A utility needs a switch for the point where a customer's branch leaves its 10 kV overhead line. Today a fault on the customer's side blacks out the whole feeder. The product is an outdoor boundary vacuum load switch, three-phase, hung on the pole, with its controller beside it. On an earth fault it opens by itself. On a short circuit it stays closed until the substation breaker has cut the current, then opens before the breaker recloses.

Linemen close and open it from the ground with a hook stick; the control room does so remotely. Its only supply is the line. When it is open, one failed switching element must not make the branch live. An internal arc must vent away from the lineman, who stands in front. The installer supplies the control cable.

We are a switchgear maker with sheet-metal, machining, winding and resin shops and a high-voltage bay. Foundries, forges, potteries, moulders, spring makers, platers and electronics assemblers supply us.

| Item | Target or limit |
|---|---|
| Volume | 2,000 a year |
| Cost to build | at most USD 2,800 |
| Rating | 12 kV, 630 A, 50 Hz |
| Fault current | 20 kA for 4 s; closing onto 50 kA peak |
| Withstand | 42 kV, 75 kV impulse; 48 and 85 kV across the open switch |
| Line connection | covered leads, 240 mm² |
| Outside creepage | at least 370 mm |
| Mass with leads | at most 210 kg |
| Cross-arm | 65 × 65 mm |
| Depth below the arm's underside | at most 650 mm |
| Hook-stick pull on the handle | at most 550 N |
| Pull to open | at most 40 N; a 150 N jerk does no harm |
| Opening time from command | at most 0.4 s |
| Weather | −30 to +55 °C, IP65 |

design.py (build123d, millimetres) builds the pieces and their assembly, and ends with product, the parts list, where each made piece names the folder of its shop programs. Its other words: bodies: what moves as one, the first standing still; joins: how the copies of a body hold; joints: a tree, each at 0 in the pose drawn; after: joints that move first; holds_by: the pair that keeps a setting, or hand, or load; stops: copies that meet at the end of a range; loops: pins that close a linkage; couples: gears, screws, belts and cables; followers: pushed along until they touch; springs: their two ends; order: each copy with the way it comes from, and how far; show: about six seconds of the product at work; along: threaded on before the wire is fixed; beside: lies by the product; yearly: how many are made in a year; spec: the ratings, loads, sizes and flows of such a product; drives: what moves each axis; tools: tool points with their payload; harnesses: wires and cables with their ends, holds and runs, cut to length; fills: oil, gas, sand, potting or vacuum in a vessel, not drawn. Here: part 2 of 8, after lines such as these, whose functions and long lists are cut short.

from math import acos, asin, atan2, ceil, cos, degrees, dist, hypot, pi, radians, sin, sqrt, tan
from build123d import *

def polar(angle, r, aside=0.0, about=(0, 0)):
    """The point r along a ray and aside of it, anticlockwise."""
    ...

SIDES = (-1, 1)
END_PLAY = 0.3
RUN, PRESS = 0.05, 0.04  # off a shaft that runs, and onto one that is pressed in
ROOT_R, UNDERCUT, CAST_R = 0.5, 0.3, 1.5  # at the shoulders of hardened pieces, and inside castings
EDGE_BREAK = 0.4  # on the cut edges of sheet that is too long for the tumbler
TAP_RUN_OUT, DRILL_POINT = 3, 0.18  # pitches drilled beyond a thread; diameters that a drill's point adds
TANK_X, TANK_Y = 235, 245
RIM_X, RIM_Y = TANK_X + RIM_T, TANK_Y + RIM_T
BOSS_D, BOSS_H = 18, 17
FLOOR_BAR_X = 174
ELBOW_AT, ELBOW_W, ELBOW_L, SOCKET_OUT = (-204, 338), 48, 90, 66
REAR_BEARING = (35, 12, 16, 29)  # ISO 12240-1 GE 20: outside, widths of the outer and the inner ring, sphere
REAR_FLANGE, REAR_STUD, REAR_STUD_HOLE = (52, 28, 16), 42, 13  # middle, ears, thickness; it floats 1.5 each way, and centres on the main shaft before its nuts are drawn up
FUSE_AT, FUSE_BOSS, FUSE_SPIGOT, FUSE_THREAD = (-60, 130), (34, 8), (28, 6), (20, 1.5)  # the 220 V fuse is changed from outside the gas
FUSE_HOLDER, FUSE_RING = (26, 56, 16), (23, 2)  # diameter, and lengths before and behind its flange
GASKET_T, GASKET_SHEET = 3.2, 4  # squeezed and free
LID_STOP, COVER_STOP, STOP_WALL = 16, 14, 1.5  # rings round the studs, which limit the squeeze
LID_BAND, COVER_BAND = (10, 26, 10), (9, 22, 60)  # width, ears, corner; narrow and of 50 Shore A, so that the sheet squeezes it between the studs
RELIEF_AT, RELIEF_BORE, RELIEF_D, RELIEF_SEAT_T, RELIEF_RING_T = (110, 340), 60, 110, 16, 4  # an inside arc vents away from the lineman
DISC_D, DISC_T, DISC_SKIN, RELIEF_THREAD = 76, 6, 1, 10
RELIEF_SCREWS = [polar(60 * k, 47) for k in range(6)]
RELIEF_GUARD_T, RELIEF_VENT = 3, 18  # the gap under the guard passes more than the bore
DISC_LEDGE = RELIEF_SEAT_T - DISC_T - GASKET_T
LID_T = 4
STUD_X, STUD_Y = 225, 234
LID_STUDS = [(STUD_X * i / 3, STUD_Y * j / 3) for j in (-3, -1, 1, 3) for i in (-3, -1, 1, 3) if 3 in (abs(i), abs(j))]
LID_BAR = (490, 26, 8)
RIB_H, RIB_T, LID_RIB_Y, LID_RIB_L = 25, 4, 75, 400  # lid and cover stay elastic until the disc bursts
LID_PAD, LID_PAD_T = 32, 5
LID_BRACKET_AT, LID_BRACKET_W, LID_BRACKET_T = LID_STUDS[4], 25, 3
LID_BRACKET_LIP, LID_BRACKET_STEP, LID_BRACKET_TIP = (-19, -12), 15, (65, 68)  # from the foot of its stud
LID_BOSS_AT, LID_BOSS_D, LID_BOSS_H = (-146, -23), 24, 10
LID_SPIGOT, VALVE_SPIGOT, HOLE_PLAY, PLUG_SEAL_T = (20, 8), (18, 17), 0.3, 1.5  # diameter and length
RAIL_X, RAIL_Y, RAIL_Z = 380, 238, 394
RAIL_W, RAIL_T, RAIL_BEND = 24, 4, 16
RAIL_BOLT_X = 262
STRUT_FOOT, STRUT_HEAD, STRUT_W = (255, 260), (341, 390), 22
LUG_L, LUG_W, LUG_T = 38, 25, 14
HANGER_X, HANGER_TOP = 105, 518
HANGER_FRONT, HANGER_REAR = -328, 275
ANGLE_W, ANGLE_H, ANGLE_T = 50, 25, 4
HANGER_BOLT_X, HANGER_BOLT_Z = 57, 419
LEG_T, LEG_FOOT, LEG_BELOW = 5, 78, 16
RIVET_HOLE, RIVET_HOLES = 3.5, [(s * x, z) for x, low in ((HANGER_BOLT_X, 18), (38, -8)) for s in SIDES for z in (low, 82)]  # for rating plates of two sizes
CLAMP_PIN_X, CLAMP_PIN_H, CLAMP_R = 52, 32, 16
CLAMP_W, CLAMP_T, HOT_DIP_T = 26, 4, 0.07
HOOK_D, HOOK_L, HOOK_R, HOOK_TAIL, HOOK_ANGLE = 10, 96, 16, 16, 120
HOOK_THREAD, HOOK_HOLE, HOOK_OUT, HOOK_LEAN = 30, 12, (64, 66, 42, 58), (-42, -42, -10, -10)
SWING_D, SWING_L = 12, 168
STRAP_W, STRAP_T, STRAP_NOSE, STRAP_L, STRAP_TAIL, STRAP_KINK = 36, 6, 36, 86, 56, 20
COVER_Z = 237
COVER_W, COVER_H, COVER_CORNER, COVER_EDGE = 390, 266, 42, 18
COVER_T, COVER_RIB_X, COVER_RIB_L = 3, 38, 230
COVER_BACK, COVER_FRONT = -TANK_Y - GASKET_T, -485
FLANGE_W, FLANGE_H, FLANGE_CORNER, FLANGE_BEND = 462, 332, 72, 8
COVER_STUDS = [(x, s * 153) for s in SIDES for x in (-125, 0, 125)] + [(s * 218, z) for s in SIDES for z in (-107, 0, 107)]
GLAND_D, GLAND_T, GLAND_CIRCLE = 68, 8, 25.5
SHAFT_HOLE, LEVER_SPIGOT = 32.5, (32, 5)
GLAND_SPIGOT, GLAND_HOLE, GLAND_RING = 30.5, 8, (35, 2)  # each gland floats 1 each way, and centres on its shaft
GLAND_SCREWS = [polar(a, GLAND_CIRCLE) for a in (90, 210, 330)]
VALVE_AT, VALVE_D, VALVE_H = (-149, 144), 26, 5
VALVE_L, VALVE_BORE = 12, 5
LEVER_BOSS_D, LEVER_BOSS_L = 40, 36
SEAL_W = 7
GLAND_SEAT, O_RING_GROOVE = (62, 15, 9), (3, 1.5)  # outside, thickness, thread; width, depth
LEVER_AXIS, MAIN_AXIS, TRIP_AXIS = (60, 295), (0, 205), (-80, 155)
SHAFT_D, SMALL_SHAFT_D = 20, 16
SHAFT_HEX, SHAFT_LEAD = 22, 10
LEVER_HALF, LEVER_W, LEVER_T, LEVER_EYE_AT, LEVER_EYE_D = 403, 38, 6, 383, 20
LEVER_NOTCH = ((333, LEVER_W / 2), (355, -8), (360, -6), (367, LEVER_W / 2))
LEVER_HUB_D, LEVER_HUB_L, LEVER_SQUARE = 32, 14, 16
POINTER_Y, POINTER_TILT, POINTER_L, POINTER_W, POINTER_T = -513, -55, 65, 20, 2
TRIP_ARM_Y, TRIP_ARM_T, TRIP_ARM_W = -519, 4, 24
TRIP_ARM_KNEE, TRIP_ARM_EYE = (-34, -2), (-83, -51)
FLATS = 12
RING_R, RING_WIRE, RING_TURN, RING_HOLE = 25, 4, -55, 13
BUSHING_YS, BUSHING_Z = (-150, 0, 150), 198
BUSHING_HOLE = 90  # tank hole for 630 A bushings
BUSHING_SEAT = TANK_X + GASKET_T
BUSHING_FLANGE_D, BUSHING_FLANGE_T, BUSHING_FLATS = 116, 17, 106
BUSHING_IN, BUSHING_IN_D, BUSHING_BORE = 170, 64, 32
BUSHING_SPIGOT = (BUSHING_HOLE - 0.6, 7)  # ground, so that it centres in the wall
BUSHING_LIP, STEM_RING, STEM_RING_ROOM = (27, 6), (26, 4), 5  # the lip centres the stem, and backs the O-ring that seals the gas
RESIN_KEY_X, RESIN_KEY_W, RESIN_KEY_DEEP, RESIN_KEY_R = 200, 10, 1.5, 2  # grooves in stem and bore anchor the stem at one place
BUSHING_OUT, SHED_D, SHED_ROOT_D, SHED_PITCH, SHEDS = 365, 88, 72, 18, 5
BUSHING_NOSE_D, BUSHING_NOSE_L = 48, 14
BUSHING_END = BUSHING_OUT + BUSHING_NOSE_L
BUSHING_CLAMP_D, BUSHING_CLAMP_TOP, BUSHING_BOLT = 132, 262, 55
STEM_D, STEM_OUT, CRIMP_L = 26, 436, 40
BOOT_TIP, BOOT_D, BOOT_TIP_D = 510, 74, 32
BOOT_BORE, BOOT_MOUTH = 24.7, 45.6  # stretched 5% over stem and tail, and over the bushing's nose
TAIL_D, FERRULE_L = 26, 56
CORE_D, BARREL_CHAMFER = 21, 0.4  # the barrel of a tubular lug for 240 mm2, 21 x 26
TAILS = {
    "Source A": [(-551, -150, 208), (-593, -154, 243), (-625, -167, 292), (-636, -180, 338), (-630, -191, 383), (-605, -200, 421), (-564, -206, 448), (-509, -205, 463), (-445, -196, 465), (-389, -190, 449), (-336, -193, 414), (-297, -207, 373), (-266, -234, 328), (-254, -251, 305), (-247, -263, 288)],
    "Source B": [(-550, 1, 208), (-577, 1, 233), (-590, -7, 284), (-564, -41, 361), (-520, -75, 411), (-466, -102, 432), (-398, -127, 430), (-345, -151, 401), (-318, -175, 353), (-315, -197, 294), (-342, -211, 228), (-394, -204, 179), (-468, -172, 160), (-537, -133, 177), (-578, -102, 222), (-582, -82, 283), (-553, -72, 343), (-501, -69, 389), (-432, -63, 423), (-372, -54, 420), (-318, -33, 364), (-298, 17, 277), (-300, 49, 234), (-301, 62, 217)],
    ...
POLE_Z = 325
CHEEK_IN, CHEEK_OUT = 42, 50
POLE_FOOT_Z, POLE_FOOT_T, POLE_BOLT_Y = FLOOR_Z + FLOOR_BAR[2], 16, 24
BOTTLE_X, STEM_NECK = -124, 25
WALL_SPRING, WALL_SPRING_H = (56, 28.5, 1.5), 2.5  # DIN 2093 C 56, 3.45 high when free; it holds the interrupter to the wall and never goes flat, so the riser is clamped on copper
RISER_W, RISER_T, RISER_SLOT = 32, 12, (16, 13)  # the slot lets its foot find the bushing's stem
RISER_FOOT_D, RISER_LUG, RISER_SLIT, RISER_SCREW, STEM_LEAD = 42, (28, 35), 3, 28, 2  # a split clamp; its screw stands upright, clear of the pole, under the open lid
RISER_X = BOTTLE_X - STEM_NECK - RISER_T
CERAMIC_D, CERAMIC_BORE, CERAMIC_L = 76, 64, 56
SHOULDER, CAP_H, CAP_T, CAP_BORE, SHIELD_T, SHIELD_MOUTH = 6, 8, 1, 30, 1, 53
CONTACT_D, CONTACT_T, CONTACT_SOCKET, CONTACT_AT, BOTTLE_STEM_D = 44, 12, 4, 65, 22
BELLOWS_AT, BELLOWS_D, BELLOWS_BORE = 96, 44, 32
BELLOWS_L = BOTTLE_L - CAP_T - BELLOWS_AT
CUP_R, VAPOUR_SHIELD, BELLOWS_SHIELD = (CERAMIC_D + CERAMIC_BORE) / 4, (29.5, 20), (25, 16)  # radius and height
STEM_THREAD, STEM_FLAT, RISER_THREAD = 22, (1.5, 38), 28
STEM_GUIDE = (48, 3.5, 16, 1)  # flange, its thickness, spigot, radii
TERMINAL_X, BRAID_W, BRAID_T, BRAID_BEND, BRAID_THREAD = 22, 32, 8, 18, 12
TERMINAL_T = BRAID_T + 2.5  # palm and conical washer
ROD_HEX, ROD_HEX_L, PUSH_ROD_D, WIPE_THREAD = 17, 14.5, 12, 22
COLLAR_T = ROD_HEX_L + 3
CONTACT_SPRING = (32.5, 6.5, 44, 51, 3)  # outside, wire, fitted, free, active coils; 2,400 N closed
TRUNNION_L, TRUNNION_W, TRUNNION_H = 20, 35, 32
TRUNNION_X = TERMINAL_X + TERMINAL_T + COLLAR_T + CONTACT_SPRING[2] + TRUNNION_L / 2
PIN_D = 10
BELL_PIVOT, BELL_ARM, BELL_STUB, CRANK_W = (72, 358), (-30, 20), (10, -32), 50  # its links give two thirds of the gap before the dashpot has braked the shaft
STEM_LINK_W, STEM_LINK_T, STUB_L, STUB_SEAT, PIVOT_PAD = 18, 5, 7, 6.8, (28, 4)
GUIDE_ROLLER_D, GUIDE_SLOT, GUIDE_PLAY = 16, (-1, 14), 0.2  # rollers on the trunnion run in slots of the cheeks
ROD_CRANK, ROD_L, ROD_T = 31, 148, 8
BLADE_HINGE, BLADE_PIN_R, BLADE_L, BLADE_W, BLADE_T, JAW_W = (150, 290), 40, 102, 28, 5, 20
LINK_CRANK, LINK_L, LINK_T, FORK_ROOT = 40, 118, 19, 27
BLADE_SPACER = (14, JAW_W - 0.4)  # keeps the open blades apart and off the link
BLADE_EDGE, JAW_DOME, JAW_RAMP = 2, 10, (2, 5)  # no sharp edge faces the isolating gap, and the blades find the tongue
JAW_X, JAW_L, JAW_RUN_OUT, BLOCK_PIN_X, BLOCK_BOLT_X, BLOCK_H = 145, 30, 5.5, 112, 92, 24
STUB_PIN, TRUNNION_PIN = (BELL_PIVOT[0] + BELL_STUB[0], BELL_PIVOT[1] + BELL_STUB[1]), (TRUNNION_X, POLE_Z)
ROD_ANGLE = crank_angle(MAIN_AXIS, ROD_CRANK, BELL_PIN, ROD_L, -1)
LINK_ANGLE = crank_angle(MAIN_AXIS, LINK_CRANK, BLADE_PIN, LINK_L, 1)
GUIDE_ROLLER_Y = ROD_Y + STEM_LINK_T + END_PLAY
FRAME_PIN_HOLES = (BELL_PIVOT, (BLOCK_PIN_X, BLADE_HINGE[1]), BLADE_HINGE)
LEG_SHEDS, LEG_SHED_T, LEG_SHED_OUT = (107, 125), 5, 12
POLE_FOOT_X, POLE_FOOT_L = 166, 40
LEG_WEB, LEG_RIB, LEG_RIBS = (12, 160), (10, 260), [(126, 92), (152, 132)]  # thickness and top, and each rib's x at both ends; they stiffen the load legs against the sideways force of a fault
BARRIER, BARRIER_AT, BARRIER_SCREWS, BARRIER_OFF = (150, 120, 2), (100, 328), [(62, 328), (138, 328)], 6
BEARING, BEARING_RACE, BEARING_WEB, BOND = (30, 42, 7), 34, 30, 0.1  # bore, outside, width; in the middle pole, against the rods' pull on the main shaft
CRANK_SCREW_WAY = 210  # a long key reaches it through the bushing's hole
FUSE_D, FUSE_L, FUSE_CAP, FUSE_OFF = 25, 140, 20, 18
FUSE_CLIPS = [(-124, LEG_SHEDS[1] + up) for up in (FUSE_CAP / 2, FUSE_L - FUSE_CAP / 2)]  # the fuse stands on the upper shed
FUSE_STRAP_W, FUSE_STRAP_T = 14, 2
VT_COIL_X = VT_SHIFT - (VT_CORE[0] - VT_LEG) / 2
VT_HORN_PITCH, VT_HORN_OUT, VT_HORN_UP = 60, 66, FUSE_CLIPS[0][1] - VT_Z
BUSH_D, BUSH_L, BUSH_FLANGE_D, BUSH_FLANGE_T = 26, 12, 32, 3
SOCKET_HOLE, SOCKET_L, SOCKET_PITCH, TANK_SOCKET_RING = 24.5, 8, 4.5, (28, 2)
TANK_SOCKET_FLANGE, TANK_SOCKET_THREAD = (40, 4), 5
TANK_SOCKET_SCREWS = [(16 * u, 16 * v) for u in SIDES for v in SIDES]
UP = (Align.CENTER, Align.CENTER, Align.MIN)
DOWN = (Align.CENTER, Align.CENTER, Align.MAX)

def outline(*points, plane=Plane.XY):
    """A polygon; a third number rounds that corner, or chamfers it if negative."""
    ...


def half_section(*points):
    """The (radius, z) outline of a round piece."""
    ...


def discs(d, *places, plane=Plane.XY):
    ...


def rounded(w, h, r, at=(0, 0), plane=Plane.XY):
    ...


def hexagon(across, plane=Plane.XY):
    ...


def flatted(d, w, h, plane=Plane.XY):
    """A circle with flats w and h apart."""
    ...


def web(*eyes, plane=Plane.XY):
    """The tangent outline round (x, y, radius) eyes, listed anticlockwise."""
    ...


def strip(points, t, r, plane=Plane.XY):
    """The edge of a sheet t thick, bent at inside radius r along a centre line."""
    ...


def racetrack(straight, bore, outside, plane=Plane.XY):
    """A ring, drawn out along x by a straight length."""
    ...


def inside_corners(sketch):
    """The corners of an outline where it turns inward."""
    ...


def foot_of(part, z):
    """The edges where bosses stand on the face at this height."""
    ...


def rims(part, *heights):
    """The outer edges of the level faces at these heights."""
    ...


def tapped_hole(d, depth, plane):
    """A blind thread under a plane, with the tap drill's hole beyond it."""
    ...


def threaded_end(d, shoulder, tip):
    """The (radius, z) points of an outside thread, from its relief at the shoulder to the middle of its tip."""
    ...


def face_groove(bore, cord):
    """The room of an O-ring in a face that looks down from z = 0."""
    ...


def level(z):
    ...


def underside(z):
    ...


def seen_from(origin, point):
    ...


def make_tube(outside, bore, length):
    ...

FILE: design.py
def make_bearing_flange():
    middle, ear, t = REAR_FLANGE
    with BuildPart() as flange:
        extrude(web((REAR_STUD, 0, ear / 2), (0, 0, middle / 2), (-REAR_STUD, 0, ear / 2), (0, 0, middle / 2)), t)
        extrude(discs(REAR_BEARING[0] - PRESS), t, mode=Mode.SUBTRACT)
        extrude(discs(REAR_STUD_HOLE, *[(s * REAR_STUD, 0) for s in SIDES]), t, mode=Mode.SUBTRACT)
    return flange.part


def make_rear_bearing_ring():
    outside, width, _, sphere = REAR_BEARING
    with BuildPart() as ring:
        Cylinder(outside / 2, width)
        Sphere((sphere + RUN) / 2, mode=Mode.SUBTRACT)
    return ring.part


def make_rear_bearing_ball():
    *_, width, sphere = REAR_BEARING
    with BuildPart() as ball:
        Sphere(sphere / 2)
        extrude(racetrack(0, SHAFT_D, 2 * sphere), width / 2, both=True, mode=Mode.INTERSECT)
    return ball.part


def make_fuse_boss():
    return make_port_boss(*FUSE_BOSS, FUSE_THREAD[0], FUSE_SPIGOT)


def make_secondary_fuse():
    """The link lies under a screw cap in the open air; the back of its holder is potted."""
    d, length, reach = FUSE_HOLDER
    with BuildPart() as holder:
        revolve(half_section((0, -reach), (FUSE_THREAD[0] / 2, -reach), (FUSE_THREAD[0] / 2, 0), (d / 2 - 1, 0), (d / 2 - 1, length - 16), (d / 2, length - 16), (d / 2, length, 2), (0, length)), Axis.Z)
        extrude(hexagon(30), 6)
        add(face_groove(*FUSE_RING), mode=Mode.SUBTRACT)
    return holder.part


def make_lug(hole_x):
    with BuildPart() as lug:
        Box(hole_x - TANK_X + LUG_L - (RAIL_BOLT_X - TANK_X), LUG_W, LUG_T, align=(Align.MIN, Align.CENTER, Align.CENTER))
        extrude(discs(10, (hole_x - TANK_X, 0)), LUG_T, both=True, mode=Mode.SUBTRACT)
    return lug.part


def make_rail_lug():
    return make_lug(RAIL_BOLT_X)


def make_strut_lug():
    return make_lug(STRUT_FOOT[0])


def make_socket_elbow():
    """Stands on the rear wall along +y and turns the control socket to face the ground."""
    with BuildPart() as elbow:
        extrude(rounded(ELBOW_W, ELBOW_W, 4, plane=Plane.XZ), -ELBOW_L)
        fillet(elbow.edges().group_by(Axis.Y)[-1], 3)
        extrude(rounded(ELBOW_W - 8, ELBOW_W - 12, 3, (0, 2), Plane.XZ), 4 - ELBOW_L, mode=Mode.SUBTRACT)
        fillet(elbow.edges().filter_by_position(Axis.Y, ELBOW_L - 4.1, ELBOW_L - 3.9), 2)
        extrude(discs(SOCKET_HOLE, (0, SOCKET_OUT)), -ELBOW_W, mode=Mode.SUBTRACT)
        with Locations(*[(u, SOCKET_OUT + v) for u, v in TANK_SOCKET_SCREWS]):
            add(tapped_hole(3, TANK_SOCKET_THREAD, underside(-ELBOW_W / 2)), mode=Mode.SUBTRACT)
    return elbow.part


def make_tank_socket():
    r, (side, t) = SOCKET_HOLE / 2 - 0.25, TANK_SOCKET_FLANGE
    with BuildPart() as socket:
        revolve(half_section((0, -SOCKET_L), (r, -SOCKET_L), (r, 0), (15, 0), (15, 10), (18, 10), (18, 30, 3), (0, 30)), Axis.Z)
        extrude(rounded(side, side, 3), t)
        extrude(discs(3.2, *TANK_SOCKET_SCREWS), t, mode=Mode.SUBTRACT)
        add(face_groove(*TANK_SOCKET_RING), mode=Mode.SUBTRACT)
    return socket.part


def make_relief_seat():
    """Its recess sets the squeeze on the disc's gasket."""
    with BuildPart() as seat:
        extrude(racetrack(0, RELIEF_BORE, RELIEF_D), RELIEF_SEAT_T)
        extrude(discs(DISC_D + 1, plane=level(DISC_LEDGE)), RELIEF_SEAT_T, mode=Mode.SUBTRACT)
        for at in RELIEF_SCREWS:
            add(tapped_hole(6, RELIEF_THREAD, Plane((*at, RELIEF_SEAT_T))), mode=Mode.SUBTRACT)
    return seat.part


def make_relief_gasket():
    return make_tube(DISC_D, RELIEF_BORE, GASKET_SHEET)


def make_bursting_disc():
    with BuildPart() as disc:
        extrude(discs(DISC_D), DISC_T)
        extrude(discs(RELIEF_BORE, plane=level(DISC_SKIN)), DISC_T, mode=Mode.SUBTRACT)
    return disc.part


def make_relief_ring():
    with BuildPart() as ring:
        extrude(racetrack(0, RELIEF_BORE, RELIEF_D), RELIEF_RING_T)
        extrude(discs(6.6, *RELIEF_SCREWS), RELIEF_RING_T, mode=Mode.SUBTRACT)
    return ring.part


def make_relief_guard():
    """Keeps tools and hail off the disc; a burst vents under its rim."""
    with BuildPart() as guard:
        extrude(discs(RELIEF_D), RELIEF_GUARD_T)
        extrude(discs(6.6, *RELIEF_SCREWS[1::2]), RELIEF_GUARD_T, mode=Mode.SUBTRACT)
    return guard.part


# Lid


def make_lid():
    with BuildPart() as lid:
        extrude(rounded(2 * RIM_X, 2 * RIM_Y, 6), LID_T)
        extrude(discs(11, *LID_STUDS), LID_T, mode=Mode.SUBTRACT)
        extrude(discs(LID_SPIGOT[0] + HOLE_PLAY, LID_BOSS_AT), LID_T, mode=Mode.SUBTRACT)
        chamfer(rims(lid, 0, LID_T), EDGE_BREAK)
    return lid.part


def make_rib(length):
    """Stands on the x axis, with its free corners rounded."""
    with BuildPart() as rib:
        extrude(outline((-length / 2, 0), (length / 2, 0), (length / 2, RIB_H, 20), (-length / 2, RIB_H, 20)), RIB_T / 2, both=True)
    return rib.part


def make_lid_rib():
    return make_rib(LID_RIB_L)


def make_stud_gasket(studs, stop, width, ear, corner):
    """A band along the line of the studs, with an ear round each."""
    x, y = map(max, zip(*studs))
    with BuildPart() as gasket:
        with BuildSketch():
            RectangleRounded(2 * x + width, 2 * y + width, corner + width / 2)
            RectangleRounded(2 * x - width, 2 * y - width, corner - width / 2, mode=Mode.SUBTRACT)
            add(discs(ear, *studs))
        extrude(amount=GASKET_SHEET)
        extrude(discs(stop, *studs), GASKET_SHEET, mode=Mode.SUBTRACT)
    return gasket.part


def make_lid_gasket():
    return make_stud_gasket(LID_STUDS, LID_STOP, *LID_BAND)


def make_lid_stop():
    return make_tube(LID_STOP, LID_STOP - 2 * STOP_WALL, GASKET_T)


def make_lid_bar():
    with BuildPart() as bar:
        Box(*LID_BAR, align=UP)
        extrude(discs(11, *[(x, 0) for x, y in LID_STUDS if y == STUD_Y]), LID_BAR[2], mode=Mode.SUBTRACT)
        chamfer(rims(bar, 0, LID_BAR[2]), EDGE_BREAK)
    return bar.part


def make_lid_pad():
    with BuildPart() as pad:
        extrude(rounded(LID_PAD, LID_PAD, 3), LID_PAD_T)
        extrude(discs(11), LID_PAD_T, mode=Mode.SUBTRACT)
    return pad.part


def make_lid_bracket():
    """Under one of the lid's nuts; its lip hooks over the edge, so that it can't turn."""
    (lip, drop), (reach, height), t = LID_BRACKET_LIP, LID_BRACKET_TIP, LID_BRACKET_T
    with BuildPart() as bracket:
        extrude(strip([(lip, drop), (lip, t / 2), (LID_BRACKET_STEP, t / 2), (LID_BRACKET_STEP, height - t / 2), (reach, height - t / 2)], t, t, Plane.XZ), LID_BRACKET_W / 2, both=True)
        extrude(discs(11), t, mode=Mode.SUBTRACT)
    return bracket.part


def make_port_boss(outside, height, d, spigot):
    """A gas port: welded into the sheet by its spigot, and tapped through for a plug."""
    neck, reach = spigot
    with BuildPart() as boss:
        revolve(half_section((d / 2, -reach), (neck / 2, -reach), (neck / 2, 0), (outside / 2, 0), (outside / 2, height, 2), (d / 2, height)), Axis.Z)
    return boss.part


def make_lid_boss():
    """The air leaves here while the heavier gas is let in below."""
    return make_port_boss(LID_BOSS_D, LID_BOSS_H, 12, LID_SPIGOT)


# Carrying rails


def make_carrying_rail(dressed=True):
    x, y = RAIL_X - RAIL_BOLT_X - RAIL_T / 2, RAIL_Y - RAIL_T / 2
    with BuildPart() as rail:
        extrude(strip([(-14, -y), (x, -y), (x, y), (-14, y)], RAIL_T, RAIL_BEND - RAIL_T), RAIL_W / 2, both=True)
        extrude(discs(11, plane=Plane.XZ), RAIL_Y, both=True, mode=Mode.SUBTRACT)
        if dressed:
            chamfer(rims(rail, -RAIL_W / 2, RAIL_W / 2), EDGE_BREAK)
    return rail.part


def make_rail_strut():
    length = dist(STRUT_FOOT, STRUT_HEAD)
    with BuildPart() as strut:
        extrude(outline((-13, -STRUT_W / 2, 8), (length, -STRUT_W / 2, 2), (length, STRUT_W / 2, 2), (-13, STRUT_W / 2, 8)), RAIL_T / 2, both=True)
        extrude(discs(11), RAIL_T, both=True, mode=Mode.SUBTRACT)
    return strut.part


# Hanger


def make_hanger_angle(dressed=True):
    t = ANGLE_T / 2
    with BuildPart() as angle:
        extrude(strip([(-ANGLE_W, -t), (-t, -t), (-t, -ANGLE_H)], ANGLE_T, ANGLE_T, Plane.XZ), (HANGER_REAR - HANGER_FRONT) / 2, both=True)
        if dressed:
            long_edges = angle.edges().filter_by(Axis.Y)
            chamfer(long_edges.group_by(Axis.X)[0] + long_edges.group_by(Axis.Z)[0] + angle.faces().filter_by(Plane.XZ).edges(), EDGE_BREAK)
    return angle.part


def make_front_hanger_leg():
    top, x = HANGER_TOP - ANGLE_T - HANGER_BOLT_Z, HANGER_X - ANGLE_T
    with BuildPart() as leg:
        extrude(outline((-LEG_FOOT, -LEG_BELOW, 3), (LEG_FOOT, -LEG_BELOW, 3), (x, top, 5), (-x, top, 5)), LEG_T)
        extrude(discs(13.5, *[(s * HANGER_BOLT_X, 0) for s in SIDES]), LEG_T, mode=Mode.SUBTRACT)
        extrude(discs(RIVET_HOLE, *RIVET_HOLES), LEG_T, mode=Mode.SUBTRACT)
    return leg.part


def make_rear_hanger_leg():
    top, x, gap = HANGER_TOP - ANGLE_T - HANGER_BOLT_Z, 84, 42
    with BuildPart() as leg:
        extrude(outline((-x, -LEG_BELOW, 3), (-gap, -LEG_BELOW, 3), (-gap, top - 24, 12), (gap, top - 24, 12), (gap, -LEG_BELOW, 3), (x, -LEG_BELOW, 3), (x, top), (-x, top)), LEG_T)
        extrude(discs(13.5, *[(s * HANGER_BOLT_X, 0) for s in SIDES]), LEG_T, mode=Mode.SUBTRACT)
    return leg.part


def make_hanger_tie():
    """Closes the top between the front ends of the angles."""
    with BuildPart() as tie:
        Box(2 * (HANGER_X - ANGLE_W), ANGLE_W, ANGLE_T, align=UP)
    return tie.part


def make_clamp_bracket():
    x, y, top = CLAMP_PIN_X + CLAMP_R, (CLAMP_W - CLAMP_T) / 2, CLAMP_PIN_H + CLAMP_R
    with BuildPart() as bracket:
        extrude(strip([(-y, top), (-y, CLAMP_T / 2), (y, CLAMP_T / 2), (y, top)], CLAMP_T, CLAMP_T, Plane.YZ), x, both=True)
        extrude(outline((-x, 0), (x, 0), (x, top, CLAMP_R), (-x, top, CLAMP_R), plane=Plane.XZ), CLAMP_W, both=True, mode=Mode.INTERSECT)
        extrude(discs(HOOK_HOLE, *[(s * CLAMP_PIN_X, CLAMP_PIN_H) for s in SIDES], plane=Plane.XZ), CLAMP_W, both=True, mode=Mode.SUBTRACT)
    return bracket.part


def make_hooked_pin():
    """Threaded M10 from z = 0; the hook turns toward +x."""
    with BuildPart() as pin:
        with BuildLine(Plane.XZ) as path:
            Line((0, 0), (0, HOOK_L))
            CenterArc((HOOK_R, HOOK_L), HOOK_R, 180, -HOOK_ANGLE)
            Line(polar(180 - HOOK_ANGLE, HOOK_R, 0, (HOOK_R, HOOK_L)), polar(180 - HOOK_ANGLE, HOOK_R, -HOOK_TAIL, (HOOK_R, HOOK_L)))
        sweep(discs(HOOK_D), path.line)
    return pin.part


def make_swing_bolt():
    with BuildPart() as bolt:
        Cylinder(12.5, 14)
        extrude(discs(SWING_D, plane=Plane.YZ), SWING_L)
        Cylinder(HOOK_HOLE / 2, 14, mode=Mode.SUBTRACT)
    return bolt.part


def make_clamp_strap():
    """Hangs on one swing bolt; the other swings into the open slot in its tail."""
    tail = polar(STRAP_KINK, STRAP_TAIL, about=(STRAP_L, 0))
    with BuildPart() as strap:
        extrude(strip([(-STRAP_NOSE, 0), (STRAP_L, 0), tail], STRAP_T, 12, Plane.XZ), STRAP_W / 2, both=True)
        Cylinder(7.5, STRAP_T, mode=Mode.SUBTRACT)
        with BuildSketch(Plane((tail[0], 0, tail[1])).rotated((0, -STRAP_KINK, 0))):
            SlotCenterToCenter(2 * (tail[0] - 2 * CLAMP_PIN_X), 14)
        extrude(amount=STRAP_T, both=True, mode=Mode.SUBTRACT)
    return strap.part


# Cover and handles

COVER_HOLES = [
    (SHAFT_HOLE, [MAIN_AXIS, TRIP_AXIS, LEVER_AXIS]),
    (6.6, [polar(0, *screw, axis) for axis in (MAIN_AXIS, TRIP_AXIS) for screw in GLAND_SCREWS]),
    (VALVE_SPIGOT[0] + HOLE_PLAY, [VALVE_AT]),
    (11, [(x, COVER_Z + z) for x, z in COVER_STUDS]),  # the cover floats, and centres on the lever shaft
]


def cover_form(inset, flange=(FLANGE_W, FLANGE_H)):
    """The room inside the cover's outer face or, inset by the wall, inside its inner face."""
    with BuildPart() as form:
        extrude(rounded(*flange, FLANGE_CORNER, plane=level(-inset)), COVER_T)
        extrude(rounded(COVER_W - 2 * inset, COVER_H - 2 * inset, COVER_CORNER - inset), COVER_BACK - COVER_FRONT - inset)
        fillet(form.edges().group_by(Axis.Z)[-1], COVER_EDGE - inset)
        fillet(foot_of(form, COVER_T - inset), FLANGE_BEND + inset)
    return form.part


def make_mechanism_cover():
    with BuildPart() as cover:
        add(cover_form(0))
        add(cover_form(COVER_T), mode=Mode.SUBTRACT)
        for d, places in COVER_HOLES:
            extrude(discs(d, *[seen_from((0, COVER_Z), at) for at in places]), COVER_BACK - COVER_FRONT, mode=Mode.SUBTRACT)
        chamfer(rims(cover, COVER_T), EDGE_BREAK)
    return cover.part


def make_cover_rib():
    return make_rib(COVER_RIB_L)


def make_cover_gasket():
    return make_stud_gasket(COVER_STUDS, COVER_STOP, *COVER_BAND)


def make_cover_stop():
    return make_tube(COVER_STOP, COVER_STOP - 2 * STOP_WALL, GASKET_T)


def make_lever_boss():
    """A bush in its inner end takes the hook stick's pull off the seal."""
    r, bore, seal, (spigot, reach) = LEVER_BOSS_D / 2, BUSH_D / 2, SHAFT_D / 2 + 5, LEVER_SPIGOT
    with BuildPart() as boss:
        revolve(half_section((bore, -reach), (spigot / 2, -reach), (spigot / 2, 0), (r, 0), (r, LEVER_BOSS_L, 1.5), (seal, LEVER_BOSS_L), (seal, LEVER_BOSS_L - SEAL_W), (bore, LEVER_BOSS_L - SEAL_W)), Axis.Z)
    return boss.part


def make_valve_boss():
    return make_port_boss(VALVE_D, VALVE_H, 8, VALVE_SPIGOT)


def make_filling_valve():
    """Behind the plug; the filling nozzle pushes its pin in."""
    with BuildPart() as valve:
        extrude(hexagon(13), VALVE_L)
        extrude(racetrack(0, VALVE_BORE, 8), -8)
        extrude(discs(1.5), -8)
        extrude(discs(VALVE_BORE, plane=level(VALVE_L)), -4, mode=Mode.SUBTRACT)
    return valve.part


def make_gland_seat():
    d, t, thread = GLAND_SEAT
    with BuildPart() as seat:
        extrude(racetrack(0, SHAFT_HOLE, d), t)
        for at in GLAND_SCREWS:
            add(tapped_hole(6, thread, Plane((*at, t))), mode=Mode.SUBTRACT)
    return seat.part


def make_shaft_gland():
    r, bore, seal, spigot, (width, depth) = GLAND_D / 2, SMALL_SHAFT_D / 2 + 0.25, SMALL_SHAFT_D / 2 + 5, GLAND_SPIGOT / 2, O_RING_GROOVE
    with BuildPart() as gland:
        revolve(half_section((seal, -SEAL_W), (spigot, -SEAL_W), (spigot, 0), (r, 0), (r, GLAND_T, 2), (bore, GLAND_T), (bore, 0), (seal, 0)), Axis.Z)
        extrude(racetrack(0, sum(GLAND_RING) - width, sum(GLAND_RING) + width), depth, mode=Mode.SUBTRACT)
        extrude(discs(GLAND_HOLE, *GLAND_SCREWS), GLAND_T, mode=Mode.SUBTRACT)
    return gland.part


def make_operating_lever():
    end = [(LEVER_HALF, -LEVER_W / 2, 12), (LEVER_HALF, LEVER_W / 2, 12), *[(u, v, 2) for u, v in LEVER_NOTCH[::-1]]]
    with BuildPart() as lever:
        extrude(outline(*end, *[(-u, v, r) for u, v, r in end[::-1]]), LEVER_T)
        extrude(discs(LEVER_EYE_D, *[(s * LEVER_EYE_AT, 0) for s in SIDES]), LEVER_T, mode=Mode.SUBTRACT)
        chamfer(lever.faces().filter_by(Plane.XY).edges(), EDGE_BREAK)
        extrude(discs(11), LEVER_T, mode=Mode.SUBTRACT)
    return lever.part


def make_lever_hub():
    with BuildPart() as hub:
        Cylinder(LEVER_HUB_D / 2, LEVER_HUB_L, align=UP)
        Box(LEVER_SQUARE + 0.1, LEVER_SQUARE + 0.1, LEVER_HUB_L, align=UP, mode=Mode.SUBTRACT)
    return hub.part


def make_pointer():
    w = POINTER_W / 2
    with BuildPart() as pointer:
        extrude(outline((-w, -w, 1), (POINTER_L, -w, 1), (POINTER_L, w, 1), (-w, w, 1)), POINTER_T)
        extrude(flatted(9.2, 10, 7.2), POINTER_T, mode=Mode.SUBTRACT)
    return pointer.part


def make_trip_arm():
    r = TRIP_ARM_W / 2
    with BuildPart() as arm:
        extrude(web((0, 0, r + 2), (*TRIP_ARM_KNEE, r + 1)), TRIP_ARM_T)
        extrude(web((*TRIP_ARM_KNEE, r + 1), (*TRIP_ARM_EYE, r - 1)), TRIP_ARM_T)
        extrude(discs(RING_HOLE, TRIP_ARM_EYE), TRIP_ARM_T, mode=Mode.SUBTRACT)
        extrude(flatted(SMALL_SHAFT_D + 0.2, 20, FLATS + 0.2), TRIP_ARM_T, mode=Mode.SUBTRACT)
    return arm.part


def make_trip_ring():
    with BuildPart() as ring:
        Torus(RING_R, RING_WIRE / 2)
    return ring.part


# Bushings and tails; z runs outward from the middle of the tank


def resin_key(r, way):
    """The (radius, z) points of the groove in a bore (way 1) or in a stem (-1); its flanks slope and are rounded, so that the rising resin traps no void and no edge raises the field."""
    deep, end = r + way * RESIN_KEY_DEEP, RESIN_KEY_X + RESIN_KEY_W
    return [(*corner, RESIN_KEY_R) for corner in ((r, RESIN_KEY_X), (deep, RESIN_KEY_X + RESIN_KEY_DEEP), (deep, end - RESIN_KEY_DEEP), (r, end))]


def make_bushing(stock=0.0):
    """With stock, it is as fired, before its spigot and the faces of its flange are ground."""
    crest, root, bore = SHED_D / 2, SHED_ROOT_D / 2, BUSHING_BORE / 2
    first = BUSHING_OUT - SHEDS * SHED_PITCH
    sheds = []
    for k in range(SHEDS):
        z = first + k * SHED_PITCH
        sheds += [(root - 2, z + 2, 3), (crest + 4 - k / 2, z + 11, 5)]
    seat, flange = BUSHING_SEAT - stock, BUSHING_SEAT + BUSHING_FLANGE_T + stock
    spigot, step, (lip, lip_l) = BUSHING_SPIGOT[0] / 2 + stock, BUSHING_SEAT - BUSHING_SPIGOT[1], BUSHING_LIP
    points = [(bore, BUSHING_IN), (BUSHING_IN_D / 2, BUSHING_IN, 6), (BUSHING_IN_D / 2, step, 2), (spigot, step, 2), (spigot, seat)]
    points += [(BUSHING_FLANGE_D / 2, seat, 2), (BUSHING_FLANGE_D / 2, flange, 2), (crest + 1, flange), (crest + 1, first - 4, 5), *sheds]
    points += [(root + 1, BUSHING_OUT), (BUSHING_NOSE_D / 2, BUSHING_OUT), (BUSHING_NOSE_D / 2, BUSHING_END), (lip / 2, BUSHING_END)]
    points += [(lip / 2, BUSHING_END - lip_l), (bore, BUSHING_END - lip_l), *resin_key(bore, 1)[::-1]]
    with BuildPart() as bushing:
        revolve(half_section(*[(p[0], p[1] - BUSHING_SEAT, *p[2:]) for p in points]), Axis.Z)
        Box(BUSHING_FLATS, 2 * BUSHING_FLANGE_D, 2 * BUSHING_OUT, mode=Mode.INTERSECT)
    return bushing.part


def make_bushing_gasket():
    return make_tube(BUSHING_FLANGE_D, BUSHING_HOLE, GASKET_SHEET)


def make_bushing_resin():
    """Filled epoxy keys the stem in the porcelain, and closes the O-ring's room."""
    start, end, bore, r = JAW_X + JAW_L, BUSHING_END - BUSHING_LIP[1] - STEM_RING_ROOM, BUSHING_BORE / 2, STEM_D / 2
    points = [(r, start), (bore, start), *resin_key(bore, 1), (bore, end), (r, end), *resin_key(r, -1)[::-1]]
    with BuildPart() as resin:
        revolve(half_section(*[(x, z - start, *corner) for x, z, *corner in points]), Axis.Z)
    return resin.part


def make_bushing_clamp():
    top, ear, r = BUSHING_CLAMP_TOP - BUSHING_SEAT, BOSS_H - GASKET_T, BUSHING_CLAMP_D / 2 - 2
    bolts = [(sx * BUSHING_BOLT, sy * BUSHING_BOLT) for sx in SIDES for sy in SIDES]
    with BuildPart() as pocket:
        with BuildSketch() as mouth:
            add(flatted(BUSHING_FLANGE_D + 3, BUSHING_FLATS + 3, BUSHING_CLAMP_D))
            fillet(mouth.vertices(), 4)
        extrude(amount=BUSHING_FLANGE_T, taper=1)
        fillet(pocket.edges().group_by(Axis.Z)[-1], CAST_R)
    with BuildPart() as clamp:
        with BuildSketch(level(ear)) as flange:
            Circle(BUSHING_CLAMP_D / 2)
            for s in SIDES:
                add(web((-BUSHING_BOLT, -s * BUSHING_BOLT, 12), (BUSHING_BOLT, s * BUSHING_BOLT, 12)))
            fillet(inside_corners(flange), 4)
        extrude(amount=top - ear - 4, taper=2)
        revolve(half_section((0, 0), (r - 0.4, 0), (r, ear), (r, top - 4), (r - 1.5, top, 3), (0, top)), Axis.Z)
        fillet(foot_of(clamp, ear) + foot_of(clamp, top - 4), CAST_R)
        add(pocket.part, mode=Mode.SUBTRACT)
        extrude(discs(SHED_D + 7), top, taper=1, mode=Mode.SUBTRACT)
        extrude(discs(9, *bolts), top, mode=Mode.SUBTRACT)
    return clamp.part


def make_stem(length, tip):
    """A bushing's stem, with the barrel that is crimped on the tail."""
    r, core = STEM_D / 2, CORE_D / 2
    with BuildPart() as stem:
        revolve(half_section((0, -length), (r, -length, tip), *[(x, z - STEM_OUT, corner) for x, z, corner in resin_key(r, -1)], (r, 0, -1), (core, 0, -BARREL_CHAMFER), (core, -CRIMP_L), (0, -CRIMP_L - DRILL_POINT * CORE_D)), Axis.Z)
    return stem.part


def make_source_stem():
    """Its inner end slides through the riser's clamp."""
    return make_stem(STEM_OUT + RISER_X + RISER_T + 2 * STEM_LEAD, -STEM_LEAD)


def make_load_stem():
    """Its two flats are the fixed contact of the isolator."""
    length, w = STEM_OUT - JAW_X, JAW_W / 2
    with BuildPart() as stem:
        add(make_stem(length, JAW_DOME))
        for s in SIDES:
            extrude(outline(*[(s * x, z - length, *r) for x, z, *r in ((w - JAW_RAMP[0], 0), (w, JAW_RAMP[1]), (w, JAW_L, JAW_RUN_OUT), (STEM_D, JAW_L), (STEM_D, 0))], plane=Plane.XZ), STEM_D, both=True, mode=Mode.SUBTRACT)
    return stem.part


def make_boot():
    length = BOOT_TIP - BUSHING_OUT
    with BuildPart() as boot:
        revolve(half_section((BOOT_MOUTH / 2, 0), (BOOT_D / 2, 0, 2), (BOOT_D / 2 - 1, 14, 40), (BOOT_TIP_D / 2 + 2, length - 32, 120), (BOOT_TIP_D / 2, length, 1.5), (BOOT_BORE / 2, length), (BOOT_BORE / 2, BUSHING_NOSE_L), (BOOT_MOUTH / 2, BUSHING_NOSE_L)), Axis.Z)
    return boot.part


def tail_root(name):
    side, phase = name.split()
    return Vector(STEM_OUT * (1 if side == "Load" else -1), BUSHING_YS["ABC".index(phase)], BUSHING_Z)


def tail_path(name):
    """The centre line of a tail as it is coiled for shipping, from the end of its stem."""
    root = tail_root(name)
    out = Vector(root.X / STEM_OUT, 0, 0)
    points = [out * (BOOT_TIP + 2 - STEM_OUT), *[Vector(p) - root for p in TAILS[name]]]
    with BuildLine() as path:
        Line((0, 0, 0), points[0])
        Spline(*points[:-1], tangents=(out, (points[-1] - points[-2]).normalized()), tangent_scalars=(1, 1))
        Line(*points[-2:])
    return path.wire()


def make_tail(name):
    root, end = tail_root(name), tail_end(name)
    with BuildPart() as tail:
        sweep(discs(TAIL_D, plane=Plane.YZ), tail_path(name))
        extrude(discs(CORE_D, plane=Plane.YZ), -CRIMP_L * root.X / STEM_OUT)
        extrude(discs(CORE_D, plane=Plane(end.origin - root, z_dir=end.z_dir).offset(-1)), FERRULE_L - 1)
    return tail.part

def make_ferrule():
    r = CORE_D / 2
    with BuildPart() as ferrule:
        revolve(half_section((r, 0), (r + 1, 0), (r + 1, FERRULE_L - 14), (r + 2.5, FERRULE_L - 14), (r + 2.5, FERRULE_L, 2), (0, FERRULE_L), (0, FERRULE_L - 2), (r, FERRULE_L - 2)), Axis.Z)
    return ferrule.part


# Vacuum interrupter; z runs from the fixed end to the moving end


def make_fixed_stem():
    r, end, step = BOTTLE_STEM_D / 2 - 0.04, CONTACT_AT - CONTACT_T + CONTACT_SOCKET, CAP_BORE / 2 - 0.04
    with BuildPart() as stem:
        revolve(half_section((0, -STEM_NECK), (14, -STEM_NECK, -0.5), (14, 0), (19.5, 0, -0.5), (19.5, SHOULDER, 1), (step, SHOULDER), (step, SHOULDER + 12, 1), (r, SHOULDER + 12, 2), (r, end, -0.5), (0, end)), Axis.Z)
        add(tapped_hole(12, RISER_THREAD, underside(-STEM_NECK)), mode=Mode.SUBTRACT)
    return stem.part


def make_moving_stem():
    r, start, end = BOTTLE_STEM_D / 2 - 0.04, CONTACT_AT + CONTACT_T - CONTACT_SOCKET, TERMINAL_X - BOTTLE_X
    collar = BELLOWS_AT - SHIELD_T
    with BuildPart() as stem:
        revolve(half_section((0, start), (r, start, -0.5), (r, collar - 4, 1), (14.5, collar - 4, 1), (14.5, collar), (r, collar), (r, end, -0.5), (0, end)), Axis.Z)
        add(tapped_hole(10, STEM_THREAD, level(end)), mode=Mode.SUBTRACT)
        with Locations((0, BOTTLE_STEM_D / 2, end)):  # the flat keeps the bellows from twisting
            Box(BOTTLE_STEM_D, 2 * STEM_FLAT[0], STEM_FLAT[1], align=DOWN, mode=Mode.SUBTRACT)
    return stem.part


def make_contact():
    """Four slanted slots drive the arc round the rim."""
    with BuildPart() as contact:
        revolve(half_section((0, 0), (CONTACT_D / 2, 0, 2), (CONTACT_D / 2, CONTACT_T, 2), (BOTTLE_STEM_D / 2, CONTACT_T), (BOTTLE_STEM_D / 2, CONTACT_T - CONTACT_SOCKET), (0, CONTACT_T - CONTACT_SOCKET)), Axis.Z)
        with BuildSketch():
            with PolarLocations(14.5, 4):
                with Locations(polar(60, 8)):
                    SlotCenterToCenter(16, 3, rotation=60)
        extrude(amount=CONTACT_T, mode=Mode.SUBTRACT)
    return contact.part


def make_drawn_shell(points, t):
    """Sheet drawn to a (radius, z) centre line."""
    with BuildPart() as shell:
        revolve(strip(points, t, 2 * t, Plane.XZ), Axis.Z)
    return shell.part


def make_ceramic_envelope():
    return make_tube(CERAMIC_D, CERAMIC_BORE, CERAMIC_L)


def make_seal_cup():
    return make_drawn_shell([(CAP_BORE / 2, CAP_T / 2), (CUP_R, CAP_T / 2), (CUP_R, CAP_H)], CAP_T)


def make_vapour_shield():
    """Its mouth is turned in, so that no edge faces the ceramic."""
    return make_drawn_shell([(CERAMIC_D / 2, SHIELD_T / 2), (VAPOUR_SHIELD[0], SHIELD_T / 2), VAPOUR_SHIELD, (SHIELD_MOUTH / 2, VAPOUR_SHIELD[1])], SHIELD_T)


def make_bellows_shield():
    return make_drawn_shell([(BOTTLE_STEM_D / 2, SHIELD_T / 2), (BELLOWS_SHIELD[0], SHIELD_T / 2), BELLOWS_SHIELD], SHIELD_T)


def make_bellows():
    return make_tube(BELLOWS_D, BELLOWS_BORE, BELLOWS_L)


def keyed(r, plane):
    """A circle with the moving stem's flat."""
    with BuildSketch(plane) as sketch:
        Circle(r)
        with Locations((0, r)):
            Rectangle(2 * r, 2 * STEM_FLAT[0], mode=Mode.SUBTRACT)
        fillet(sketch.vertices(), STEM_GUIDE[3])
    return sketch.sketch


def make_stem_guide():
    """Its flange is hollowed round the spigot, so that the root's radius clears the cup."""
    r, (flange, t, spigot, root) = CAP_BORE / 2 - RUN, STEM_GUIDE
    with BuildPart() as guide:
        revolve(half_section((0, root), (r + 3, root, root), (r + 5, 0, root), (flange / 2, 0), (flange / 2 - 0.1, t, root), (0, t)), Axis.Z)
        extrude(keyed(r, level(root)), -spigot - root, taper=0.5)
        fillet(foot_of(guide, root), root)
        extrude(keyed(BOTTLE_STEM_D / 2 + 0.1, level(t)), -spigot - t, taper=-0.5, mode=Mode.SUBTRACT)
    return guide.part


# Pole; flat pieces lie in the product's x-z plane, with their own z toward the front


def make_pole_frame():
    foot, pad, heel, half = POLE_FOOT_Z, POLE_FOOT_Z + POLE_FOOT_T, POLE_FOOT_X - POLE_FOOT_L / 2, PIVOT_PAD[0] / 2
    wall = BOTTLE_X - STEM_NECK + WALL_SPRING_H
    arch = [(BEARING_WEB, MAIN_AXIS[1] - BEARING_WEB, BEARING_WEB - 1), (BEARING_WEB, 276, 10), (52, 276, 12), (96, 190, 40)]
    cheek = [(-186, foot), (-128, foot), *[(-x, z, r) for x, z, r in arch[::-1]], *arch, (128, foot), (186, foot), (186, pad + 4), (146, 200, 40), (168, 280, 20), (168, 310, 20), (120, 380, 16), (50, 380, 16), (20, 366, 30), (wall, 366), (wall, 200, 40), (-186, pad + 4)]
    with BuildPart() as sheds:  # they lengthen the creepage path down the legs
        for top in LEG_SHEDS:
            extrude(outline((top - LEG_SHED_T - 1, CHEEK_OUT), (top - LEG_SHED_T, CHEEK_OUT + LEG_SHED_OUT, 2), (top, CHEEK_OUT + LEG_SHED_OUT, 2), (top, CHEEK_OUT), plane=Plane.YZ), TANK_X, both=True)
        extrude(outline(*cheek, plane=level(CHEEK_OUT)), LEG_SHED_OUT, mode=Mode.INTERSECT)
    with BuildPart() as frame:
        extrude(outline(*cheek, plane=level(CHEEK_IN)), CHEEK_OUT - CHEEK_IN)
        add(sheds.part)
        for low, high in LEG_RIBS:
            extrude(web((low, LEG_SHEDS[1] + 1, LEG_RIB[0] / 2), (high, LEG_RIB[1], LEG_RIB[0] / 2), plane=level(CHEEK_OUT)), LEG_SHED_OUT + 2, taper=3)
        extrude(outline(*[(BELL_PIVOT[0] + s * half, *rest) for s, *rest in ((-1, 380), (-1, BELL_PIVOT[1] - half, half - 1), (1, BELL_PIVOT[1] - half, half - 1), (1, 380))], plane=level(CHEEK_IN)), -PIVOT_PAD[1])
        extrude(discs(16, *BARRIER_SCREWS, plane=level(CHEEK_OUT)), BARRIER_OFF, taper=5)
        mirror(about=Plane.XY)
        extrude(outline((wall, POLE_Z - 41), (BOTTLE_X, POLE_Z - 41), (BOTTLE_X, 366), (wall, 366)), CHEEK_IN, both=True)
        with Locations(*[(s * POLE_FOOT_X, foot + POLE_FOOT_T / 2) for s in SIDES]):
            Box(POLE_FOOT_L, POLE_FOOT_T, 2 * CHEEK_IN)
        extrude(outline((heel - LEG_WEB[0], foot), (heel, foot), (heel, LEG_WEB[1], 5), (heel - 2 * LEG_WEB[0], LEG_WEB[1], 5)), CHEEK_IN, both=True)
        roots = frame.edges(Select.NEW).filter_by(Plane.XY).filter_by_position(Axis.Y, pad, POLE_Z)
        fillet(roots + frame.edges().filter_by(Axis.Y).filter_by_position(Axis.X, BOTTLE_X - 0.1, BOTTLE_X + 0.1) + frame.edges().filter_by(Axis.X).filter_by_position(Axis.Y, pad - 0.1, pad + 0.1), 3.5)
        extrude(discs(28.5, (POLE_Z, 0), plane=Plane.YZ), wall, mode=Mode.SUBTRACT)
        extrude(discs(9, *[(sx * FLOOR_BAR_X, sy * POLE_BOLT_Y) for sx in SIDES for sy in SIDES], plane=Plane.XZ), -pad, mode=Mode.SUBTRACT)
        for d, places in ((BEARING[1] + 2 * BOND, [MAIN_AXIS]), (PIN_D, FRAME_PIN_HOLES), (6, BARRIER_SCREWS), (5.5, FUSE_CLIPS)):
            extrude(discs(d, *places), CHEEK_OUT + BARRIER_OFF, both=True, mode=Mode.SUBTRACT)
        extrude(web(*[(TRUNNION_X + along, POLE_Z, (GUIDE_ROLLER_D + GUIDE_PLAY) / 2) for along in GUIDE_SLOT]), CHEEK_OUT, both=True, mode=Mode.SUBTRACT)
    return frame.part


def make_wall_disc_spring():
    """Its inner rim bears on the riser at z = 0, and its outer rim on the wall."""
    outside, bore, t = WALL_SPRING
    with BuildPart() as spring:
        revolve(half_section((bore / 2, 0), (bore / 2 + 1, 0), (outside / 2, WALL_SPRING_H - t), (outside / 2, WALL_SPRING_H), (outside / 2 - 1, WALL_SPRING_H), (bore / 2, t)), Axis.Z)
    return spring.part


def make_phase_barrier():
    """Covers the live ends of the frame pins."""
    with BuildPart() as barrier:
        extrude(rounded(*BARRIER[:2], 20), BARRIER[2] / 2, both=True)
        extrude(discs(6.6, *[seen_from(BARRIER_AT, at) for at in BARRIER_SCREWS]), BARRIER[2], both=True, mode=Mode.SUBTRACT)
    return barrier.part


def make_link(length, width, t, hole=PIN_D):
    with BuildPart() as link:
        extrude(web((0, 0, width / 2), (length, 0, width / 2)), t)
        extrude(discs(hole, (0, 0), (length, 0)), t, mode=Mode.SUBTRACT)
    return link.part


def make_riser():
    """Its foot is at the origin, and x points up."""
    (high, reach), length = RISER_LUG, POLE_Z - BUSHING_Z
    with BuildPart() as riser:
        with BuildSketch() as blank:
            add(web((0, 0, RISER_W / 2), (length, 0, RISER_W / 2)))
            Circle(RISER_FOOT_D / 2)
            add(outline((-high / 2, 0), (high / 2, 0), (high / 2, reach, 2), (-high / 2, reach, 3)))
            fillet(inside_corners(blank), 4.5)
            Circle((STEM_D + RUN) / 2, mode=Mode.SUBTRACT)
            Rectangle(RISER_SLIT, reach, align=(Align.CENTER, Align.MIN), mode=Mode.SUBTRACT)
            with Locations((length, 0)):
                SlotOverall(*RISER_SLOT, mode=Mode.SUBTRACT)
        extrude(amount=RISER_T)
        for d, way in ((6.6, 1), (6, -1)):
            extrude(discs(d, (RISER_SCREW, RISER_T / 2), plane=Plane.YZ), way * high / 2, mode=Mode.SUBTRACT)
        extrude(discs(6, (FUSE_CLIPS[1][1] - BUSHING_Z, 0)), RISER_T, mode=Mode.SUBTRACT)
    return riser.part


def make_fuse_strap(aside, reach):
    """Lies under a fuse clip at the origin; its leg runs along z to an M6 screw."""
    t, end = FUSE_STRAP_T, FUSE_STRAP_W / 2
    with BuildPart() as strap:
        extrude(strip([(-end, t / 2), (aside, t / 2), (aside, reach + end * reach / abs(reach))], t, t, Plane.XZ), end, both=True)
        fillet(strap.edges().filter_by(Axis.Z).group_by(Axis.X)[0] + strap.edges().filter_by(Axis.X).group_by(Axis.Z)[-1 if reach > 0 else 0], end - 1)
        extrude(discs(5.5), t, mode=Mode.SUBTRACT)
        extrude(discs(6.6, (0, reach), plane=Plane.YZ), 2 * aside, mode=Mode.SUBTRACT)
    return strap.part


def make_riser_strap():
    return make_fuse_strap(FUSE_CLIPS[1][0] - RISER_X + FUSE_STRAP_T / 2, -CHEEK_OUT)


def make_vt_strap():
    return make_fuse_strap(VT_COIL_X - VT_HORN_OUT - FUSE_STRAP_T / 2 - FUSE_CLIPS[0][0], BUSHING_YS[2] - CHEEK_OUT - VT_HORN_PITCH / 2)


def make_fuse_clip():
    r = FUSE_D / 2
    with BuildPart() as clip:
        with BuildSketch(Plane.XZ):
            for wall, mode in ((1, Mode.ADD), (0, Mode.SUBTRACT)):
                with Locations((0, FUSE_OFF)):
                    Circle(r + wall, mode=mode)
                with Locations((0, 1 - wall)):
                    Rectangle(12 + 2 * wall, FUSE_OFF, align=(Align.CENTER, Align.MIN), mode=mode)
            with Locations((0, FUSE_OFF + 8)):
                Rectangle(2 * FUSE_D, r, align=(Align.CENTER, Align.MIN), mode=Mode.SUBTRACT)
        extrude(amount=FUSE_STRAP_W / 2, both=True)
        extrude(discs(5.5), 1, mode=Mode.SUBTRACT)
    return clip.part


def make_vt_fuse():
    r = FUSE_D / 2
    with BuildPart() as fuse:
        revolve(half_section((0, 0), (r, 0, 1), (r, FUSE_CAP), (r - 1, FUSE_CAP), (r - 1, FUSE_L - FUSE_CAP), (r, FUSE_L - FUSE_CAP), (r, FUSE_L, 1), (0, FUSE_L)), Axis.Z)
    return fuse.part


def make_insulating_rod():
    return make_link(ROD_L, 22, ROD_T)


def make_isolator_link():
    with BuildPart() as link:
        add(make_link(LINK_L, 22, LINK_T))
        extrude(discs(BLADE_SPACER[0], (LINK_L, 0)), LINK_T, mode=Mode.SUBTRACT)
    return link.part


def make_blade_spacer():
    return make_tube(BLADE_SPACER[0] - RUN, PIN_D, BLADE_SPACER[1])


def make_push_rod():
    """Its hexagon clamps the braid's palm to the moving stem; two nuts on its far end set the wipe."""
    r, shoulder = (PUSH_ROD_D - RUN) / 2, COLLAR_T + CONTACT_SPRING[2] + TRUNNION_L
    with BuildPart() as rod:
        revolve(half_section(*threaded_end(10, 0, 2 - TERMINAL_T - STEM_THREAD)[::-1], (r, 0), (r, shoulder), *threaded_end(10, shoulder, shoulder + WIPE_THREAD)), Axis.Z)
        extrude(hexagon(ROD_HEX), ROD_HEX_L)
    return rod.part


def make_trunnion():
    with BuildPart() as trunnion:
        Box(TRUNNION_W, TRUNNION_H, TRUNNION_L)
        extrude(discs(PIN_D - RUN, plane=Plane.YZ), CHEEK_IN - 0.5, both=True)
        fillet([edge for face in trunnion.faces() for wire in face.inner_wires() for edge in wire.edges()], ROOT_R)
        extrude(discs(PUSH_ROD_D), TRUNNION_L, both=True, mode=Mode.SUBTRACT)
    return trunnion.part


def make_guide_roller():
    """Put in through the cheek's slot; the phase barrier keeps it on the trunnion, and it keeps the stem link on."""
    return make_tube(GUIDE_ROLLER_D, PIN_D, CHEEK_OUT + BARRIER_OFF - END_PLAY - GUIDE_ROLLER_Y)


def make_link_stub():
    """Pressed into the bell crank's cheek under z = 0."""
    seat, journal = (PIN_D + PRESS) / 2, (PIN_D - RUN) / 2
    with BuildPart() as stub:
        revolve(half_section((0, -STUB_SEAT), (seat, -STUB_SEAT, -0.5), (seat, 0), (journal, 0), (journal, STUB_L, -0.5), (0, STUB_L)), Axis.Z)
    return stub.part


def make_stem_link():
    return make_link(dist(STUB_PIN, TRUNNION_PIN), STEM_LINK_W, STEM_LINK_T)


def make_bell_crank(stock=0.0):
    """With stock, this and the other castings are as they leave the foundry."""
    cheek = level(TRUNNION_W / 2 + 0.5)
    t = (CRANK_W - TRUNNION_W) / 2 - 0.5
    with BuildPart() as crank:
        extrude(web((0, 0, 13), (*BELL_ARM, 10), (*BELL_STUB, 10), plane=cheek), t)
        mirror(about=Plane.XY)
        Cylinder(10, 2 * (CHEEK_IN - PIVOT_PAD[1] - END_PLAY))
        fillet([edge for s in SIDES for z in (CRANK_W / 2 - t, CRANK_W / 2) for edge in foot_of(crank, s * z)], 2)
        if not stock:
            extrude(discs(PIN_D, (0, 0), BELL_ARM, BELL_STUB), CHEEK_IN, both=True, mode=Mode.SUBTRACT)
    return crank.part


def make_shaft_crank():
    rod, link = polar(ROD_ANGLE, ROD_CRANK), polar(LINK_ANGLE, LINK_CRANK)
    with BuildPart() as crank:
        extrude(web((0, 0, 20), (*link, 10), (*rod, 10)), CRANK_W / 2, both=True)
        extrude(outline(*[polar(LINK_ANGLE, r, aside) for r, aside in ((FORK_ROOT, -30), (60, -30), (60, 30), (FORK_ROOT, 30))]), LINK_T / 2 + END_PLAY, both=True, mode=Mode.SUBTRACT)
        extrude(hexagon(SHAFT_HEX + 0.1), CRANK_W, both=True, mode=Mode.SUBTRACT)
        extrude(discs(PIN_D, rod, link), CRANK_W, both=True, mode=Mode.SUBTRACT)
        extrude(discs(6, plane=Plane.YZ.rotated((0, 0, CRANK_SCREW_WAY))), 21, mode=Mode.SUBTRACT)
    return crank.part
